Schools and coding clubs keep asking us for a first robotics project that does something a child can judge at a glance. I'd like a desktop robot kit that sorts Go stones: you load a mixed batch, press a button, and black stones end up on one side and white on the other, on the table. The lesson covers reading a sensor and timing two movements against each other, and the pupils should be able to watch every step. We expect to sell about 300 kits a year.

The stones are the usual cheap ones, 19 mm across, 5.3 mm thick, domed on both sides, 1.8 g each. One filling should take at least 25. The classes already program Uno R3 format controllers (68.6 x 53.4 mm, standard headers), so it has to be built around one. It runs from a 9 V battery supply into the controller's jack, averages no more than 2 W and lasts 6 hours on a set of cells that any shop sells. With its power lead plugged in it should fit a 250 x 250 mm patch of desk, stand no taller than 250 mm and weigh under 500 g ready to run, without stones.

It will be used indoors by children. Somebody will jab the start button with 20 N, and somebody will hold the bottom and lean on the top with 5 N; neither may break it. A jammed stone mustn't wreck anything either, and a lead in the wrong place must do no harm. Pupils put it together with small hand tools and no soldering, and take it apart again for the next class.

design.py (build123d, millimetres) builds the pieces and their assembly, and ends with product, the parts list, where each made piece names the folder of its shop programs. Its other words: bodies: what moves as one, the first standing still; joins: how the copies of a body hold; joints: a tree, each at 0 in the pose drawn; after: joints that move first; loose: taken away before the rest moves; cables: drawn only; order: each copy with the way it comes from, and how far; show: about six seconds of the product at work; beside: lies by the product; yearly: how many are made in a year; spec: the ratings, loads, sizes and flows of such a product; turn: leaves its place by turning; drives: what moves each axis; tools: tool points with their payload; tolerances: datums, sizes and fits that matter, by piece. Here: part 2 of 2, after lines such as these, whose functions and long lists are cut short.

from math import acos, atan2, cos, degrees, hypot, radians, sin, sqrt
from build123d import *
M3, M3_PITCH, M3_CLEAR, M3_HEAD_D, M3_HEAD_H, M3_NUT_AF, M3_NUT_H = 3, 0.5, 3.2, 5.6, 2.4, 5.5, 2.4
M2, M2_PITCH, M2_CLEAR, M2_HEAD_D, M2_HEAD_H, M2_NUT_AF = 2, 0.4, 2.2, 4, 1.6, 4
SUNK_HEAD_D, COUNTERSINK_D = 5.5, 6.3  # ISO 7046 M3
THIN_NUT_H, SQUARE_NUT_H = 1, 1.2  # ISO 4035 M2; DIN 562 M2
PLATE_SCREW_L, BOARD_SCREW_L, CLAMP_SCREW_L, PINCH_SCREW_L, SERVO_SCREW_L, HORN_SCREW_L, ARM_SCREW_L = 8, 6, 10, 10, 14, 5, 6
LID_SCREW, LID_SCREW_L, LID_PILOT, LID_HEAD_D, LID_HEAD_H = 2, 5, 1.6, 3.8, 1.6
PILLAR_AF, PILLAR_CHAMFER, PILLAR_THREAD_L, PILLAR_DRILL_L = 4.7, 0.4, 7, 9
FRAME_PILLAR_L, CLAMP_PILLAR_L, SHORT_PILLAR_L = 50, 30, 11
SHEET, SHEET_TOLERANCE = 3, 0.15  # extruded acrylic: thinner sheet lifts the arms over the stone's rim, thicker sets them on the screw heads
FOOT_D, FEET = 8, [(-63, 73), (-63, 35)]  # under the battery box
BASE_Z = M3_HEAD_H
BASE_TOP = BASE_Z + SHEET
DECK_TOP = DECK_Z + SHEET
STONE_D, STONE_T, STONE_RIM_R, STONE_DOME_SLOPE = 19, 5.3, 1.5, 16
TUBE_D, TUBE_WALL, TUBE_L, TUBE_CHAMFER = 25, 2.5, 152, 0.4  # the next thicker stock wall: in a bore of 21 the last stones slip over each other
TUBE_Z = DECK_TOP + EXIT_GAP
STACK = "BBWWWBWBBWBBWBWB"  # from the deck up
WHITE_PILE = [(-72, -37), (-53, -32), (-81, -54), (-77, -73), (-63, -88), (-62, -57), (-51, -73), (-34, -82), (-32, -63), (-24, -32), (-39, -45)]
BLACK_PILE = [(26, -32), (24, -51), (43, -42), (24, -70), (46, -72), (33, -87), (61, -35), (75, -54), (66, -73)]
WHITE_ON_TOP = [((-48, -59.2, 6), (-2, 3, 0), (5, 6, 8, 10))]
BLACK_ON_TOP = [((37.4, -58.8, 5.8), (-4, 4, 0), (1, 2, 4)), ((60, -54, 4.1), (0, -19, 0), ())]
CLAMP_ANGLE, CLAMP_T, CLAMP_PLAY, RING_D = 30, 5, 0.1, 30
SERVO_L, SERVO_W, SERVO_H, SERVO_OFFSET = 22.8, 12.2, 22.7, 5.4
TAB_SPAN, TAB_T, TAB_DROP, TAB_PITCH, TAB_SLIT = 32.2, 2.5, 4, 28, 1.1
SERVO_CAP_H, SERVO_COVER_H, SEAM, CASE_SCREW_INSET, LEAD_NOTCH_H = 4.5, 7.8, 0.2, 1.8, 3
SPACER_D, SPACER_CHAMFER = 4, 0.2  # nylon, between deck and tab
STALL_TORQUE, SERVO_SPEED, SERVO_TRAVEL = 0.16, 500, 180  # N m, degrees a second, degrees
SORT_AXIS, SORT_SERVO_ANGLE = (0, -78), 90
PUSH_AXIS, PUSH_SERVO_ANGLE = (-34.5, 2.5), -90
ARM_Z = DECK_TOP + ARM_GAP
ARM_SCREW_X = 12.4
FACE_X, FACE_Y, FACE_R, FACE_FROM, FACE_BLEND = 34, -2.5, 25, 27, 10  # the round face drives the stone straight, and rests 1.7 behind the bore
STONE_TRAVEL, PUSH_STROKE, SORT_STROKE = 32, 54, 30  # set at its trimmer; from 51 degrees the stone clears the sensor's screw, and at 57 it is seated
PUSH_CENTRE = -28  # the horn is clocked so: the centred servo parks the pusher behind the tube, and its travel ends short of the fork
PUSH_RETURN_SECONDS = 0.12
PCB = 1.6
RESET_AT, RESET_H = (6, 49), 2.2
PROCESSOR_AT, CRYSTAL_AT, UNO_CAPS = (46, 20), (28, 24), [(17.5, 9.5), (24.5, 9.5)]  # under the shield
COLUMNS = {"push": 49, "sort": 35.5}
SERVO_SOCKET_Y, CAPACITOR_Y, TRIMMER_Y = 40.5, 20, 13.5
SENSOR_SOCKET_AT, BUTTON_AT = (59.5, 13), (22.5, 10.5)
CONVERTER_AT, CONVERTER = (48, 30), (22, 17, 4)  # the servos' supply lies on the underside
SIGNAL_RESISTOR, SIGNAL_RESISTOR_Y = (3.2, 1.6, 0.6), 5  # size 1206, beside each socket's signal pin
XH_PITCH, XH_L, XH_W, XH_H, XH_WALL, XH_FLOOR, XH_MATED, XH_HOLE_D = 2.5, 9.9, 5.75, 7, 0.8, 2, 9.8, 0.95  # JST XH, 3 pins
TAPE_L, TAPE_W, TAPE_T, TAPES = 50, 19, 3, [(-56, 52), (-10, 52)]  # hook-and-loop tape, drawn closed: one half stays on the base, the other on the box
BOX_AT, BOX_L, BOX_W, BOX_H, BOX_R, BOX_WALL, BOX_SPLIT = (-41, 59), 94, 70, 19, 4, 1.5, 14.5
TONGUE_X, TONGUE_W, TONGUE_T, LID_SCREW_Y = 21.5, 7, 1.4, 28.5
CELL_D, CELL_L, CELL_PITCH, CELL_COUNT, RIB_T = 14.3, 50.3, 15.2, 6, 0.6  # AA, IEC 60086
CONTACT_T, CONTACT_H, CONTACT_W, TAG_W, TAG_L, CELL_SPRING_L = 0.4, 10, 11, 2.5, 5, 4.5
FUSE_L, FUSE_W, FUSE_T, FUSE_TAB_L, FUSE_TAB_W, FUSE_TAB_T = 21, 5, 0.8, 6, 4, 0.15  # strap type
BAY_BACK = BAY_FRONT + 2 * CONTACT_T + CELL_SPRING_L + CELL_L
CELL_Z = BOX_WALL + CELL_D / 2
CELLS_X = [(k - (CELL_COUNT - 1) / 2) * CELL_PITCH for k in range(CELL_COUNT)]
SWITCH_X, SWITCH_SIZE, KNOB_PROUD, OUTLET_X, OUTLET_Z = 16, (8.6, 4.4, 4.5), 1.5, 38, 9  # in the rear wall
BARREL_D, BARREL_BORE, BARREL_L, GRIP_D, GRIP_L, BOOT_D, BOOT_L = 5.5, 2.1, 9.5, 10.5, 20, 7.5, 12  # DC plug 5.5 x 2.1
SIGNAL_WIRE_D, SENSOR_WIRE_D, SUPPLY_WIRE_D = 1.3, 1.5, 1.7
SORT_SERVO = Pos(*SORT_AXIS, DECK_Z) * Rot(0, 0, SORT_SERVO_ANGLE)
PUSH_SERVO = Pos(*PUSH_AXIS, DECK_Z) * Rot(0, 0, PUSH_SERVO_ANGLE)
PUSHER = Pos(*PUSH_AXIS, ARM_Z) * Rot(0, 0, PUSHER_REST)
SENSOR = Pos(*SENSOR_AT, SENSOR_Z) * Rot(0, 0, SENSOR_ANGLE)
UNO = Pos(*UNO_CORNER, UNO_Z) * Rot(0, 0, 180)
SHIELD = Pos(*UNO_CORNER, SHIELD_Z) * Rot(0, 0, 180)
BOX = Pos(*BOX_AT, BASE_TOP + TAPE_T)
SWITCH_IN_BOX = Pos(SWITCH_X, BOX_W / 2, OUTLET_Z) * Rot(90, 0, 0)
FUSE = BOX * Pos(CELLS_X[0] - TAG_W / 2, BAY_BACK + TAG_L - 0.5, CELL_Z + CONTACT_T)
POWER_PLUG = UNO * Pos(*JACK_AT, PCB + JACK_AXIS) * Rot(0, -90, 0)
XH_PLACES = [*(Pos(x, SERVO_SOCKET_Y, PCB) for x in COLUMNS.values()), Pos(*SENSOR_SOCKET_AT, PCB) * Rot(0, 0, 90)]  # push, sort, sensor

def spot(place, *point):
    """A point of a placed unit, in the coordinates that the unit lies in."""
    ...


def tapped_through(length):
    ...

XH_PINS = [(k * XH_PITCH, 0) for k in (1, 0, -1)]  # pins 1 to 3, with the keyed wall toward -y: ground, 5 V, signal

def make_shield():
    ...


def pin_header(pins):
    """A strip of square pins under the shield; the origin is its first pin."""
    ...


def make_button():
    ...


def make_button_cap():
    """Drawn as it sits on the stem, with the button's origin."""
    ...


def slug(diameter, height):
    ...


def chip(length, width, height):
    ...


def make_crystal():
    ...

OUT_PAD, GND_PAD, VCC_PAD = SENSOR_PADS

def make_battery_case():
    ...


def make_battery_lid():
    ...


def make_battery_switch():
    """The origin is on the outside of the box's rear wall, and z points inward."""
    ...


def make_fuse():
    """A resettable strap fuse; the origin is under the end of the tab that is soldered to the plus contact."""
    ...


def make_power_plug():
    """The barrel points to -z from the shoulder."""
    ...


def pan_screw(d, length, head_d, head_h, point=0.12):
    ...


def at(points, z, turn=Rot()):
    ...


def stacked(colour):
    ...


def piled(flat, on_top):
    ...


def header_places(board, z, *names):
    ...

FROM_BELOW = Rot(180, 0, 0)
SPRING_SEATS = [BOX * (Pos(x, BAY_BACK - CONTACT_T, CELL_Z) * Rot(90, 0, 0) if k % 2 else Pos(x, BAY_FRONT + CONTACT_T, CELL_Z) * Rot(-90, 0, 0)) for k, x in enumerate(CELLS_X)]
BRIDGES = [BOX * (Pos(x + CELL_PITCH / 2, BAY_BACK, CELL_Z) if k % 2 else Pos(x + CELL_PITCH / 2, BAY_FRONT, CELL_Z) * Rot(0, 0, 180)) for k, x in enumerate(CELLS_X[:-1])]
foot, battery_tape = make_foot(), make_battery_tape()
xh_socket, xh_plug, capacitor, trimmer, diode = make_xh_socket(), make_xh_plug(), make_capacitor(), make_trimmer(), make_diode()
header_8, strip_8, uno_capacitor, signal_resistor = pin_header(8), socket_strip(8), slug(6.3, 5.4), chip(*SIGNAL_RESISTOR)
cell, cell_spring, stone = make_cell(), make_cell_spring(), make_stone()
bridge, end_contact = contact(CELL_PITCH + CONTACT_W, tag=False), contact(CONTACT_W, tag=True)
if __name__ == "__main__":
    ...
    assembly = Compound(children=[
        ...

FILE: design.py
        UNO * Pos(*RESET_AT, PCB + RESET_H) * slug(3.2, 1.3),  # Uno reset button-1
        UNO * Pos(*PROCESSOR_AT, PCB) * chip(7, 7, 1.2),  # Uno processor-1
        UNO * Pos(*CRYSTAL_AT, PCB) * make_crystal(),  # Uno crystal-1
        *[UNO * place * uno_capacitor for place in at(UNO_CAPS, PCB)],  # Uno capacitor
        SHIELD * make_shield(),  # Shield-1
        header_places(SHIELD, 0, "high")[0] * pin_header(10),  # Header 10 way-1
        *[place * header_8 for place in header_places(SHIELD, 0, "power", "low")],  # Header 8 way
        header_places(SHIELD, 0, "analog")[0] * pin_header(6),  # Header 6 way-1
        *[SHIELD * place * xh_socket for place in XH_PLACES[:2]],  # Servo socket
        *[SHIELD * place * xh_plug for place in XH_PLACES[:2]],  # Servo plug
        SHIELD * XH_PLACES[2] * xh_socket,  # Sensor socket-1
        SHIELD * XH_PLACES[2] * xh_plug,  # Sensor plug-1
        *[SHIELD * Pos(x, CAPACITOR_Y, PCB) * capacitor for x in COLUMNS.values()],  # Capacitor
        *[SHIELD * Pos(x, TRIMMER_Y, PCB) * trimmer for x in COLUMNS.values()],  # Trimmer
        *[SHIELD * place * Pos(XH_PINS[2][0], SIGNAL_RESISTOR_Y) * signal_resistor for place in XH_PLACES],  # Signal resistor
        SHIELD * Pos(*CONVERTER_AT) * FROM_BELOW * chip(*CONVERTER),  # Converter-1
        SHIELD * Pos(*BUTTON_AT, PCB) * make_button(),  # Button-1
        SHIELD * Pos(*BUTTON_AT, PCB) * make_button_cap(),  # Button cap-1
        *[place * battery_tape for place in at(TAPES, BASE_TOP)],  # Battery tape
        BOX * make_battery_case(),  # Battery case-1
        BOX * make_battery_lid(),  # Battery lid-1
        BOX * Pos(0, LID_SCREW_Y, BOX_SPLIT + 1) * pan_screw(LID_SCREW, LID_SCREW_L, LID_HEAD_D, LID_HEAD_H, point=0.8),  # Lid screw-1
        BOX * SWITCH_IN_BOX * make_battery_switch(),  # Battery switch-1
        FUSE * make_fuse(),  # Fuse-1
        *[place * bridge for place in BRIDGES],  # Bridge contact
        *[BOX * Pos(x, BAY_BACK, CELL_Z) * end_contact for x in (CELLS_X[0], CELLS_X[-1])],  # End contact
        *[place * cell_spring for place in SPRING_SEATS],  # Cell spring
        *[place * Pos(0, 0, CELL_SPRING_L) * cell for place in SPRING_SEATS],  # Cell
        POWER_PLUG * make_power_plug(),  # Power plug-1
        *[place * stone for place in stacked("B") + piled(BLACK_PILE, BLACK_ON_TOP)],  # Black stone
        *[place * stone for place in stacked("W") + piled(WHITE_PILE, WHITE_ON_TOP)],  # White stone
    ])


# ---------------------------------------------------------------- leads

UP, DOWN, RIGHT, LEFT, BACK = (0, 0, 1), (0, 0, -1), (1, 0, 0), (-1, 0, 0), (0, 1, 0)
BROWN, RED, ORANGE, YELLOW, BLACK = "#6b3a26 plastic", "#d8302a plastic", "#f58a2a plastic", "#f2c418 plastic", "#18181a plastic"


def lead(colours, d, starts, first, way, ends, last, run_in=3):
    """Wires side by side. Each leaves its start along its own first heading, and runs straight into its end along last; way lists (middle, across)."""
    wires = []
    for k, colour in enumerate(colours):
        side = (k - (len(colours) - 1) / 2) * d
        points = [Vector(starts[k]), *(Vector(middle) + Vector(across).normalized() * side for middle, across in way), Vector(ends[k]) - Vector(last) * run_in, Vector(ends[k])]
        between = [(b - a).normalized() + (c - b).normalized() for a, b, c in zip(points, points[1:], points[2:-1])]
        headings = [Vector(first[k]), *between, Vector(last), Vector(last)]
        wires.append({"d": d, "finish": colour, "through": [["frame", list(p), list(h.normalized())] for p, h in zip(points, headings)]})
    return wires


def plug_ends(place):
    """Signal, 5 V and ground."""
    return [spot(SHIELD * place, x, y, XH_H) for x, y in reversed(XH_PINS)]


def servo_starts(servo):
    return [spot(servo, SERVO_OFFSET - SERVO_L / 2 + SIGNAL_WIRE_D, k * SIGNAL_WIRE_D, LEAD_NOTCH_H - SERVO_H) for k in (-1, 0, 1)]


SORT_WAY = [
    ((0, -81.5, 30), LEFT), ((0, -75, 25.5), LEFT), ((2.5, -62, 20), (-1, 0.3, 0)), ((9, -51, 17.5), (-1, 0.5, 0)), ((14.5, -41, 21), (-1, 0.3, 0)),
    ((17, -27, 24.5), LEFT), ((18, -12, 26.5), (-1, 0, 0.3)), ((22, 0, 33), (-1, 0.3, 0.5)), ((27.5, 11, 40.5), (-1, 0.3, 0.5)),
    ((30.5, 20, 45), (-1, 0.6, 0.5)), ((37, 25.5, 48.5), (-1, 1, 0)), ((42.5, 31.5, 47), (-1, 0.4, 0))]
PUSH_WAY = [
    ((-34, 9, 29), RIGHT), ((-31.5, 12.5, 19), (1, 0.6, 0)), ((-25, 16, 10.5), (0.3, 1, 0)), ((-11, 15, 8), BACK), ((2, 15.5, 8), BACK),
    ((13, 15.5, 10.5), BACK), ((19.5, 15, 18), (-0.3, 1, 0)), ((20.5, 16, 29), (-1, 1, 0)), ((22, 17, 39), (-1, 0.5, 0)),
    ((25.5, 22.5, 46.5), (-1, 0.4, 0)), ((29.5, 30.5, 47), (-1, 0.3, 0))]
SENSOR_STARTS = [spot(SENSOR, *pad, PCB) for pad in (OUT_PAD, VCC_PAD, GND_PAD)]
SENSOR_HEADINGS = [(0.2, 0, 1), (0.2, -0.2, 1), (1, 0.6, 0.6)]  # the black wire crosses under the red one
SENSOR_WAY = [
    ((40, -7.5, 48.5), (0.2, 1, -0.5)), ((46, -10, 47), (0.3, 1, -0.2)), ((54, -12, 41.5), (0.2, 1, 0.5)), ((64, -13, 31), (0, 0.6, 1)),
    ((71, -9, 19), (0.6, 0, 1)), ((72, 0, 11), (0.3, 0, 1)), ((66, 11, 9), UP), ((54, 19, 13), UP), ((44, 20.7, 18), (0.5, 0, 1)),
    ((35.5, 20.7, 24), (0.6, 0, 1)), ((28, 20.7, 31), (1, 0, 1)), ((22, 22, 39.5), (1, 0, 0.5)), ((18.5, 26, 47), RIGHT),
    ((15.5, 35, 53), RIGHT), ((14, 47, 54.5), (1, 0.3, 0)), ((18, 58.5, 50), (1, -1, 0))]
SUPPLY_WAY = [(middle, UP) for middle in (spot(BOX, OUTLET_X, (BOX_W - BOX_WALL) / 2, OUTLET_Z), (4, 102, 16.5), (20, 103, 15), (39, 92, 16.5), (60, 90.5, 20),
                                          (82, 94, 23), (100, 92.5, 23.5), (113, 86, 24), (120, 78, 24.4), (120, 71, 24.4))]
SWITCH_WAY = [(spot(BOX, x, LID_SCREW_Y + y, z), UP) for x, y, z in ((-10, 1, OUTLET_Z), (0, 3.7, OUTLET_Z))]
FUSE_OUT, MINUS_TAG = spot(FUSE, FUSE_L, 0, FUSE_TAB_T), spot(BOX, CELLS_X[-1], BAY_BACK + TAG_L, CELL_Z + CONTACT_T / 2)
SWITCH_IN, SWITCH_OUT = (spot(BOX * SWITCH_IN_BOX, side * SWITCH_SIZE[0] / 2, 0, SWITCH_SIZE[2]) for side in (-1, 1))
PLUG_CORES = [spot(POWER_PLUG, side * SUPPLY_WIRE_D / 2, 0, GRIP_L + BOOT_L - 2) for side in (-1, 1)]

SORT_LEAD = lead([ORANGE, RED, BROWN], SIGNAL_WIRE_D, servo_starts(SORT_SERVO), 3 * [DOWN], SORT_WAY, plug_ends(XH_PLACES[1]), DOWN)
PUSH_LEAD = lead([ORANGE, RED, BROWN], SIGNAL_WIRE_D, servo_starts(PUSH_SERVO), 3 * [DOWN], PUSH_WAY, plug_ends(XH_PLACES[0]), DOWN)
SENSOR_LEAD = lead([YELLOW, RED, BLACK], SENSOR_WIRE_D, SENSOR_STARTS, SENSOR_HEADINGS, SENSOR_WAY, plug_ends(XH_PLACES[2]), DOWN)
SWITCH_WIRE = lead([RED], SIGNAL_WIRE_D, [FUSE_OUT], [RIGHT], SWITCH_WAY, [SWITCH_IN], RIGHT, run_in=1)
SUPPLY_LEAD = lead([BLACK, BLACK], SUPPLY_WIRE_D, [SWITCH_OUT, MINUS_TAG], [(1, -0.7, 0), BACK], SUPPLY_WAY, PLUG_CORES, LEFT, run_in=2)
for wire in SUPPLY_LEAD:  # square through the notch
    wire["through"][1][2] = list(BACK)


# ---------------------------------------------------------------- product


def copies(name, first, last=None):
    return [f"{name}-{k}" for k in (range(first, last + 1) if last else range(1, first + 1))]


def bought(name, finish, grams, **more):
    return {"bought": name, "finish": finish, "grams": grams, **more}


def pillar_piece(length, grams):
    ends = [(0, length)] if tapped_through(length) else [(0, PILLAR_THREAD_L), (length, length - PILLAR_THREAD_L)]
    threads = [{"male": False, "d": M3, "pitch": M3_PITCH, "from": [0, 0, a], "to": [0, 0, b]} for a, b in ends]
    return bought(f"brass hexagon standoff M3 x {length}, female-female, {PILLAR_AF} AF", "brass", grams, material="brass C360", threads=threads)


def special_screw(name, grams, d, pitch, length, start=0):
    thread = {"male": True, "d": d, "pitch": pitch, "from": [0, 0, start], "to": [0, 0, -length]}
    return bought(name, "zinc steel", grams, material="cold-heading steel C10C", threads=[thread])


def servo_range(centre):
    return [centre - SERVO_TRAVEL / 2, centre + SERVO_TRAVEL / 2]


def put(names, way=UP, travel=20):
    return {"put": [names] if isinstance(names, str) else names, "from": list(way), "travel": travel}


SERVO_UNIT = "SG90 9 g micro servo 4.8-6 V, 0.16 N m"
UNO_UNIT = "Uno R3 controller board, 7-12 V in, 5 V 1 A regulator"
SENSOR_UNIT = "infrared reflection sensor module 31 x 14, 5 V 20 mA, pads OUT GND VCC"
BOX_UNIT = "battery box 6 x AA 9 V with slide switch"
WHITE, BOARD_BLUE, TRIMMER_BLUE, BOX_BLACK = "#f1eeee plastic", "#17508f plastic", "#2a72cf plastic", "#262628 plastic"

STONE_NAMES = [f"{'Black' if c == 'B' else 'White'} stone-{STACK[:k + 1].count(c)}" for k, c in enumerate(STACK)]
LOOSE_BLACK = copies("Black stone", STACK.count("B") + 1, STACK.count("B") + len(BLACK_PILE) + len(BLACK_ON_TOP))
LOOSE_WHITE = copies("White stone", STACK.count("W") + 1, STACK.count("W") + len(WHITE_PILE) + len(WHITE_ON_TOP))
HEAPED = [[top, names[k], "rests"] for names, on_top in ((LOOSE_BLACK, BLACK_ON_TOP), (LOOSE_WHITE, WHITE_ON_TOP))
          for top, (_, _, under) in zip(names[-len(on_top):], on_top) for k in under]
HEADER_PAIRS = [(f"Header {n}", f"Uno strip {n}") for n in ("10 way-1", "8 way-1", "8 way-2", "6 way-1")]
PIN_HEADERS = [header for header, _ in HEADER_PAIRS]
SHIELD_PARTS = [*copies("Servo socket", 2), "Sensor socket-1", *copies("Capacitor", 2), *copies("Trimmer", 2), *copies("Signal resistor", 3), "Button-1"]
UNO_PARTS = ["Uno board-1", *(strip for _, strip in HEADER_PAIRS), "Uno USB socket-1", "Uno jack-1", "Uno reset button-1", "Uno processor-1", "Uno crystal-1", *copies("Uno capacitor", 2)]
SENSOR_PARTS = [f"Sensor {part}-1" for part in ("board", "trimmer", "comparator", "emitter", "receiver")]
BOX_PARTS = ["Battery case-1", "Battery switch-1", *copies("Bridge contact", CELL_COUNT - 1), *copies("End contact", 2), *copies("Cell spring", CELL_COUNT)]
PINCH_WAY = (sin(radians(CLAMP_ANGLE)), -cos(radians(CLAMP_ANGLE)), 0)

product = {
    "name": "Go-stone sorting robot kit",
    "yearly": 300,
    "pieces": {
        **{name: {"folder": name.lower(), "material": "acrylic", "finish": "clear"} for name in ("Base", "Deck", "Fork", "Pusher", "Tube")},
        "Clamp": {"folder": "clamp", "material": "PETG", "finish": WHITE},
        "Shield": {"folder": "shield", "material": "FR4", "finish": BLACK},
        "Frame pillar": pillar_piece(FRAME_PILLAR_L, 7.1),
        "Clamp pillar": pillar_piece(CLAMP_PILLAR_L, 3.8),
        "Uno pillar": pillar_piece(SHORT_PILLAR_L, 1.1),
        "Sensor pillar": pillar_piece(SHORT_PILLAR_L, 1.1),
        "Servo spacer": bought(f"self-retaining nylon spacer for M2, {SPACER_D} x {TAB_DROP}", WHITE, 0.05, material="PA6"),
        "Foot": {"bought": f"FOOT {FOOT_D}x{BASE_Z}"},
        "Battery tape": bought(f"self-adhesive hook-and-loop tape {TAPE_W} x {TAPE_L}, {TAPE_T} thick when closed", BLACK, 1, material="PA6"),
        "Deck screw": special_screw(f"wafer-head cross-recess screw M3 x {PLATE_SCREW_L}", 0.5, M3, M3_PITCH, PLATE_SCREW_L),
        "Plate screw": {"bought": f"ISO7045 M3x{PLATE_SCREW_L}"},
        "Board screw": special_screw(f"small-head cross-recess screw M3 x {BOARD_SCREW_L}", 0.4, M3, M3_PITCH, BOARD_SCREW_L),
        "Pinch screw": {"bought": f"ISO7045 M3x{PINCH_SCREW_L}"},
        "Pinch nut": {"bought": "ISO4032 M3"},
        "Clamp screw": special_screw(f"countersunk cross-recess screw M3 x {CLAMP_SCREW_L}, ISO 7046", 0.6, M3, M3_PITCH, CLAMP_SCREW_L, (M3 - COUNTERSINK_D) / 2),
        "Servo screw": special_screw(f"wafer-head cross-recess screw M2 x {SERVO_SCREW_L}", 0.3, M2, M2_PITCH, SERVO_SCREW_L),
        "Servo nut": bought("square nut M2, DIN 562", "zinc steel", 0.13, material="mild steel S235", threads=[{"male": False, "d": M2, "pitch": M2_PITCH, "from": [0, 0, 0], "to": [0, 0, SQUARE_NUT_H]}]),
        "Horn screw": {"bought": f"ISO7045 M2x{HORN_SCREW_L}"},
        "Arm screw": special_screw(f"wafer-head cross-recess screw M2 x {ARM_SCREW_L}", 0.2, M2, M2_PITCH, ARM_SCREW_L),
        "Arm nut": {"bought": "ISO4035 M2"},
        "Lid screw": {"bought": f"TAPPING {LID_SCREW}x{LID_SCREW_L}"},
        "Servo case": bought(SERVO_UNIT, "#2238b8 plastic", 8.5),
        "Servo output": bought(SERVO_UNIT, WHITE, 0.5, threads=[{"male": False, "d": M2, "pitch": M2_PITCH, "from": [0, 0, 0], "to": [0, 0, -HORN_SCREW_L]}]),
        "Horn": bought(f"single-arm nylon horn for a 20-tooth 4.8 spline, with a hole for M2 at {ARM_SCREW_X}", WHITE, 0.3, material="PA6"),
        "Sensor board": bought(SENSOR_UNIT, BOARD_BLUE, 1.6),
        "Sensor trimmer": bought(SENSOR_UNIT, TRIMMER_BLUE, 0.4),
        "Sensor comparator": bought(SENSOR_UNIT, BLACK, 0.1),
        "Sensor emitter": bought(SENSOR_UNIT, "clear", 0.3),
        "Sensor receiver": bought(SENSOR_UNIT, BLACK, 0.3),
        "Uno board": bought(UNO_UNIT, BOARD_BLUE, 13),
        **{f"Uno strip {pins} way": bought(UNO_UNIT, BLACK, 0.08 * pins) for pins in (6, 8, 10)},
        "Uno USB socket": bought(UNO_UNIT, "stainless steel 304", 3.5),
        "Uno jack": bought(UNO_UNIT, BLACK, 1.5),
        "Uno reset button": bought(UNO_UNIT, "#e8705f plastic", 0.1),
        "Uno processor": bought(UNO_UNIT, BLACK, 0.2),
        "Uno crystal": bought(UNO_UNIT, "stainless steel 304", 0.5),
        "Uno capacitor": bought(UNO_UNIT, "aluminium", 0.3),
        **{f"Header {pins} way": bought(f"pin header 1 x {pins}, 2.54 pitch, 3 A", BLACK, 0.06 * pins) for pins in (6, 8, 10)},
        "Servo socket": bought("JST XH socket B3B-XH-A, 3 A, white", WHITE, 0.3),
        "Servo plug": bought("JST XH plug XHP-3, 3 A, white", WHITE, 0.3),
        "Sensor socket": bought("JST XH socket B3B-XH-A, 3 A, red", RED, 0.3),
        "Sensor plug": bought("JST XH plug XHP-3, 3 A, red", RED, 0.3),
        "Capacitor": bought("electrolytic capacitor 470 uF 10 V, 6.3 x 11", BLACK, 0.6),
        "Trimmer": bought("trimmer 3362P 10 k", TRIMMER_BLUE, 0.4),
        "Signal resistor": bought("chip resistor 1 k, size 1206", BLACK, 0.01),
        "Converter": bought("step-down converter module 5 V 2 A, 22 x 17 x 4, soldered flat", BOARD_BLUE, 3),
        "Button": bought("tactile switch 12 x 12 x 7.3, 12 V 50 mA", BLACK, 1),
        "Button cap": bought("round cap for a 12 x 12 tactile switch", "#f5d322 plastic", 0.5),
        "Battery case": bought(BOX_UNIT, BOX_BLACK, 26, material="ABS"),
        "Battery switch": bought(BOX_UNIT, BLACK, 0.5),
        "Bridge contact": bought(BOX_UNIT, "nickel", 0.8, material="steel DC01"),
        "End contact": bought(BOX_UNIT, "nickel", 0.4, material="steel DC01"),
        "Cell spring": bought(BOX_UNIT, "nickel", 0.2, material="spring steel"),
        "Battery lid": bought("lid of the 6 x AA box", BOX_BLACK, 12, material="ABS"),
        "Fuse": bought("resettable strap fuse (PTC), 1.2 A hold, 15 V", "nickel", 0.3),
        "Cell": {"bought": "CELL AA", "grams": 23},
        "Power plug": bought("moulded DC plug 5.5 x 2.1, centre positive, 2 A", BLACK, 5),
        "Black stone": bought("Go stone 19 x 5.3, black", "#1c1b1d plastic", 1.8, material="melamine", prop=True),
        "White stone": bought("Go stone 19 x 5.3, white", "#f4f0f2 plastic", 1.8, material="melamine", prop=True),
    },
    "bodies": {
        "frame": ["Base-1"],
        "fork": ["Servo output-1", "Horn-1", "Horn screw-1", "Fork-1", "Arm screw-1", "Arm nut-1"],
        "pusher": ["Servo output-2", "Horn-2", "Horn screw-2", "Pusher-1", "Arm screw-2", "Arm nut-2"],
        "stack": STONE_NAMES[1:],
        "lowest stone": STONE_NAMES[:1],
    },
    "joins": [
        ["Clamp-1", "Tube-1", "clamp"],
        *[[part, "Shield-1", "solder"] for part in SHIELD_PARTS + PIN_HEADERS + ["Converter-1"]],
        *[[part, parts[0], "solder"] for parts in (UNO_PARTS, SENSOR_PARTS) for part in parts[1:]],
        ["Fuse-1", "End contact-1", "solder"],
        # headers and plugs are held by their sprung contacts, and the cap clips on; all pull off again by hand
        *[[header, strip, "press"] for header, strip in HEADER_PAIRS],
        *[[f"{name} plug-{k}", f"{name} socket-{k}", "press"] for name, k in (("Servo", 1), ("Servo", 2), ("Sensor", 1))],
        ["Power plug-1", "Uno jack-1", "press"],
        ["Button cap-1", "Button-1", "press"],
        *[[spacer, screw, "press"] for spacer, screw in zip(copies("Servo spacer", 4), copies("Servo screw", 4))],
        *[[name, "Base-1", "glue"] for name in copies("Foot", 2) + copies("Battery tape", 2)],
        *[["Battery case-1", tape, "glue"] for tape in copies("Battery tape", 2)],
        *HEAPED,
    ],
    "joints": [
        {"name": "sort", "type": "hinge", "on": "frame", "moves": "fork", "at": [*SORT_AXIS, ARM_Z], "axis": UP, "range": servo_range(0)},
        {"name": "push", "type": "hinge", "on": "frame", "moves": "pusher", "at": [*PUSH_AXIS, ARM_Z], "axis": DOWN, "range": servo_range(PUSH_CENTRE)},
        {"name": "feed", "type": "slide", "on": "frame", "moves": "stack", "at": [0, 0, TUBE_Z], "axis": UP,
         "range": [-STONE_T, TUBE_L], "loose": True, "after": {"stone.slide": STONE_TRAVEL}},
        {"name": "stone", "type": "turn-slide", "on": "frame", "moves": "lowest stone", "at": [0, SORT_AXIS[1] + STONE_TRAVEL, DECK_TOP], "axis": [0, -1, 0], "about": UP,
         "range": {"slide": [0, STONE_TRAVEL], "turn": [-SORT_STROKE, SORT_STROKE]}, "loose": True, "after": {"stone.slide": STONE_TRAVEL, "sort": 90}},
    ],
    # the lasting torque is taken as a third of the stall torque
    "drives": [{"joint": joint, "by": [f"Servo case-{k}", f"Servo output-{k}"], "rated": 0.05, "peak": STALL_TORQUE, "speed": SERVO_SPEED} for k, joint in ((1, "sort"), (2, "push"))],
    "tools": [{"on": "Fork-1", "at": [0, -STONE_TRAVEL, ARM_Z], "payload_kg": 0.003}, {"on": "Pusher-1", "at": spot(PUSHER, FACE_X, FACE_Y, 0), "payload_kg": 0.06}],
    # 9 V, 1.1 A at the most: six AA cells; plus through the fuse, which guards against a short, the switch wire and the box's switch, which cuts the supply;
    # supply lead and plug to the Uno's jack, and on through its diode, which guards against reversed cells, and its VIN pin to the shield.
    # 5 V, 2 A for servos and sensor: the shield's own step-down converter. Each servo takes 0.15 A at work and 0.7 A at stall; both may stall at once, and plugs and wires bear 2 A.
    # 5 V, 0.05 A for processor, trimmers and button: the Uno's regulator, which loses 0.17 W. Strokes are timed, so a jammed arm is sent back within two seconds.
    # Sort servo: D10, sort lead, right white socket. Push servo: D9, push lead, left white socket. Each has its driver and potentiometer inside, and no brake.
    # Sensor: 20 mA, A2, sensor lead (yellow OUT, black GND, red VCC), red socket; it is read while both servos rest. On the shield itself: trimmers on A0 and A1, start button on D2.
    # A 1 k resistor in each socket's signal line holds the current to 5 mA where a swapped lead sets two outputs against each other.
    "cables": SORT_LEAD + PUSH_LEAD + SENSOR_LEAD + SWITCH_WIRE + SUPPLY_LEAD,
    "beside": [name for name in LOOSE_BLACK + LOOSE_WHITE if all(name != top for top, _, _ in HEAPED)],
    "order": [
        put("Base-1"),
        put(copies("Frame pillar", 3) + copies("Uno pillar", 4)),
        put(copies("Plate screw", 7), DOWN),
        put(copies("Foot", 2), DOWN),
        put(UNO_PARTS),
        put(copies("Board screw", 4)),
        {"group": "shield", "steps": [put("Shield-1"), put(PIN_HEADERS[::2], DOWN), put(PIN_HEADERS[1::2], DOWN), put("Converter-1", DOWN), put(SHIELD_PARTS), put("Button cap-1")]},
        put("@shield"),
        {"group": "battery", "steps": [put(BOX_PARTS), put("Fuse-1"), put(copies("Cell", CELL_COUNT)), {"put": ["Battery lid-1"], "path": [[0, 2, 0], [0, 0, 20]]}, put("Lid screw-1")]},
        put(copies("Battery tape", 2)),
        put("@battery", travel=50),
        put("Power plug-1", RIGHT),
        {"group": "deck", "steps": [
            put("Deck-1"),
            put(copies("Servo screw", 4)),
            put(copies("Servo spacer", 4), DOWN),
            put(["Servo case-1", "Servo output-1"], DOWN),
            put(["Servo case-2", "Servo output-2"], DOWN),
            put(copies("Servo nut", 4), DOWN),
            put(copies("Clamp pillar", 2)),
            put(copies("Plate screw", 10, 11), DOWN),
            put("Sensor pillar-1", DOWN),
            put("Board screw-5"),
            put(SENSOR_PARTS, DOWN),
            put("Board screw-6", DOWN)]},
        put("@deck", travel=40),
        put(copies("Plate screw", 8, 9) + ["Deck screw-1"]),
        put(copies("Servo plug", 2) + ["Sensor plug-1"]),
        {"group": "fork", "steps": [put("Fork-1"), put("Horn-1"), put("Arm screw-1", DOWN), put("Arm nut-1")]},
        put("@fork"),
        {"group": "pusher", "steps": [put("Pusher-1"), put("Horn-2"), put("Arm screw-2", DOWN), put("Arm nut-2")]},
        put("@pusher"),
        put(copies("Horn screw", 2)),
        put("Clamp-1"),
        put(copies("Clamp screw", 2)),
        put("Tube-1", travel=40),
        put("Pinch nut-1", [-v for v in PINCH_WAY]),
        put("Pinch screw-1", PINCH_WAY),
        *[put(name, travel=TUBE_L + 10) for name in STONE_NAMES],
        *[put(name, travel=10) for name in LOOSE_BLACK + LOOSE_WHITE],
    ],
    # deck and arm together set the arm's height over the deck
    "tolerances": {name: {"datums": [[x, y, 0]], "features": [{"at": [x, y, SHEET], "place": SHEET_TOLERANCE}]}
                   for name, (x, y) in (("Deck", (0, 0)), ("Fork", (ARM_SCREW_X / 2, 0)), ("Pusher", (ARM_SCREW_X / 2, 0)))},
    "show": [
        {"move": {"sort": 50}, "seconds": 0.8},
        {"move": {"sort": -50}, "seconds": 1.2},
        {"move": {"sort": 0}, "seconds": 0.7},
        {"move": {"push": PUSH_STROKE, "stone.slide": STONE_TRAVEL}, "seconds": 1.5},
        {"move": {"push": 0}, "seconds": PUSH_RETURN_SECONDS, "steady": True},
        {"move": {"feed": -STONE_T}, "seconds": 0.3},
        {"move": {"sort": -SORT_STROKE, "stone.turn": -SORT_STROKE}, "seconds": 1.2},
    ],
    "spec": {
        "grams": 437,
        "volts": 9,
        "watts": 2,
        "run_hours": 6,
        "loads": [
            *({"joint": joint, "newton_metres": STALL_TORQUE} for joint in ("push", "sort")),
            {"on": "Button cap-1", "newtons": 20, "way": DOWN},
            # the kit's whole weight at the top of the tube, with the base held; a sixth of that tips it
            *({"on": "Tube-1", "newtons": 5, "way": way, "at": [0, 0, TUBE_Z + TUBE_L]} for way in (RIGHT, BACK))],
    },
}
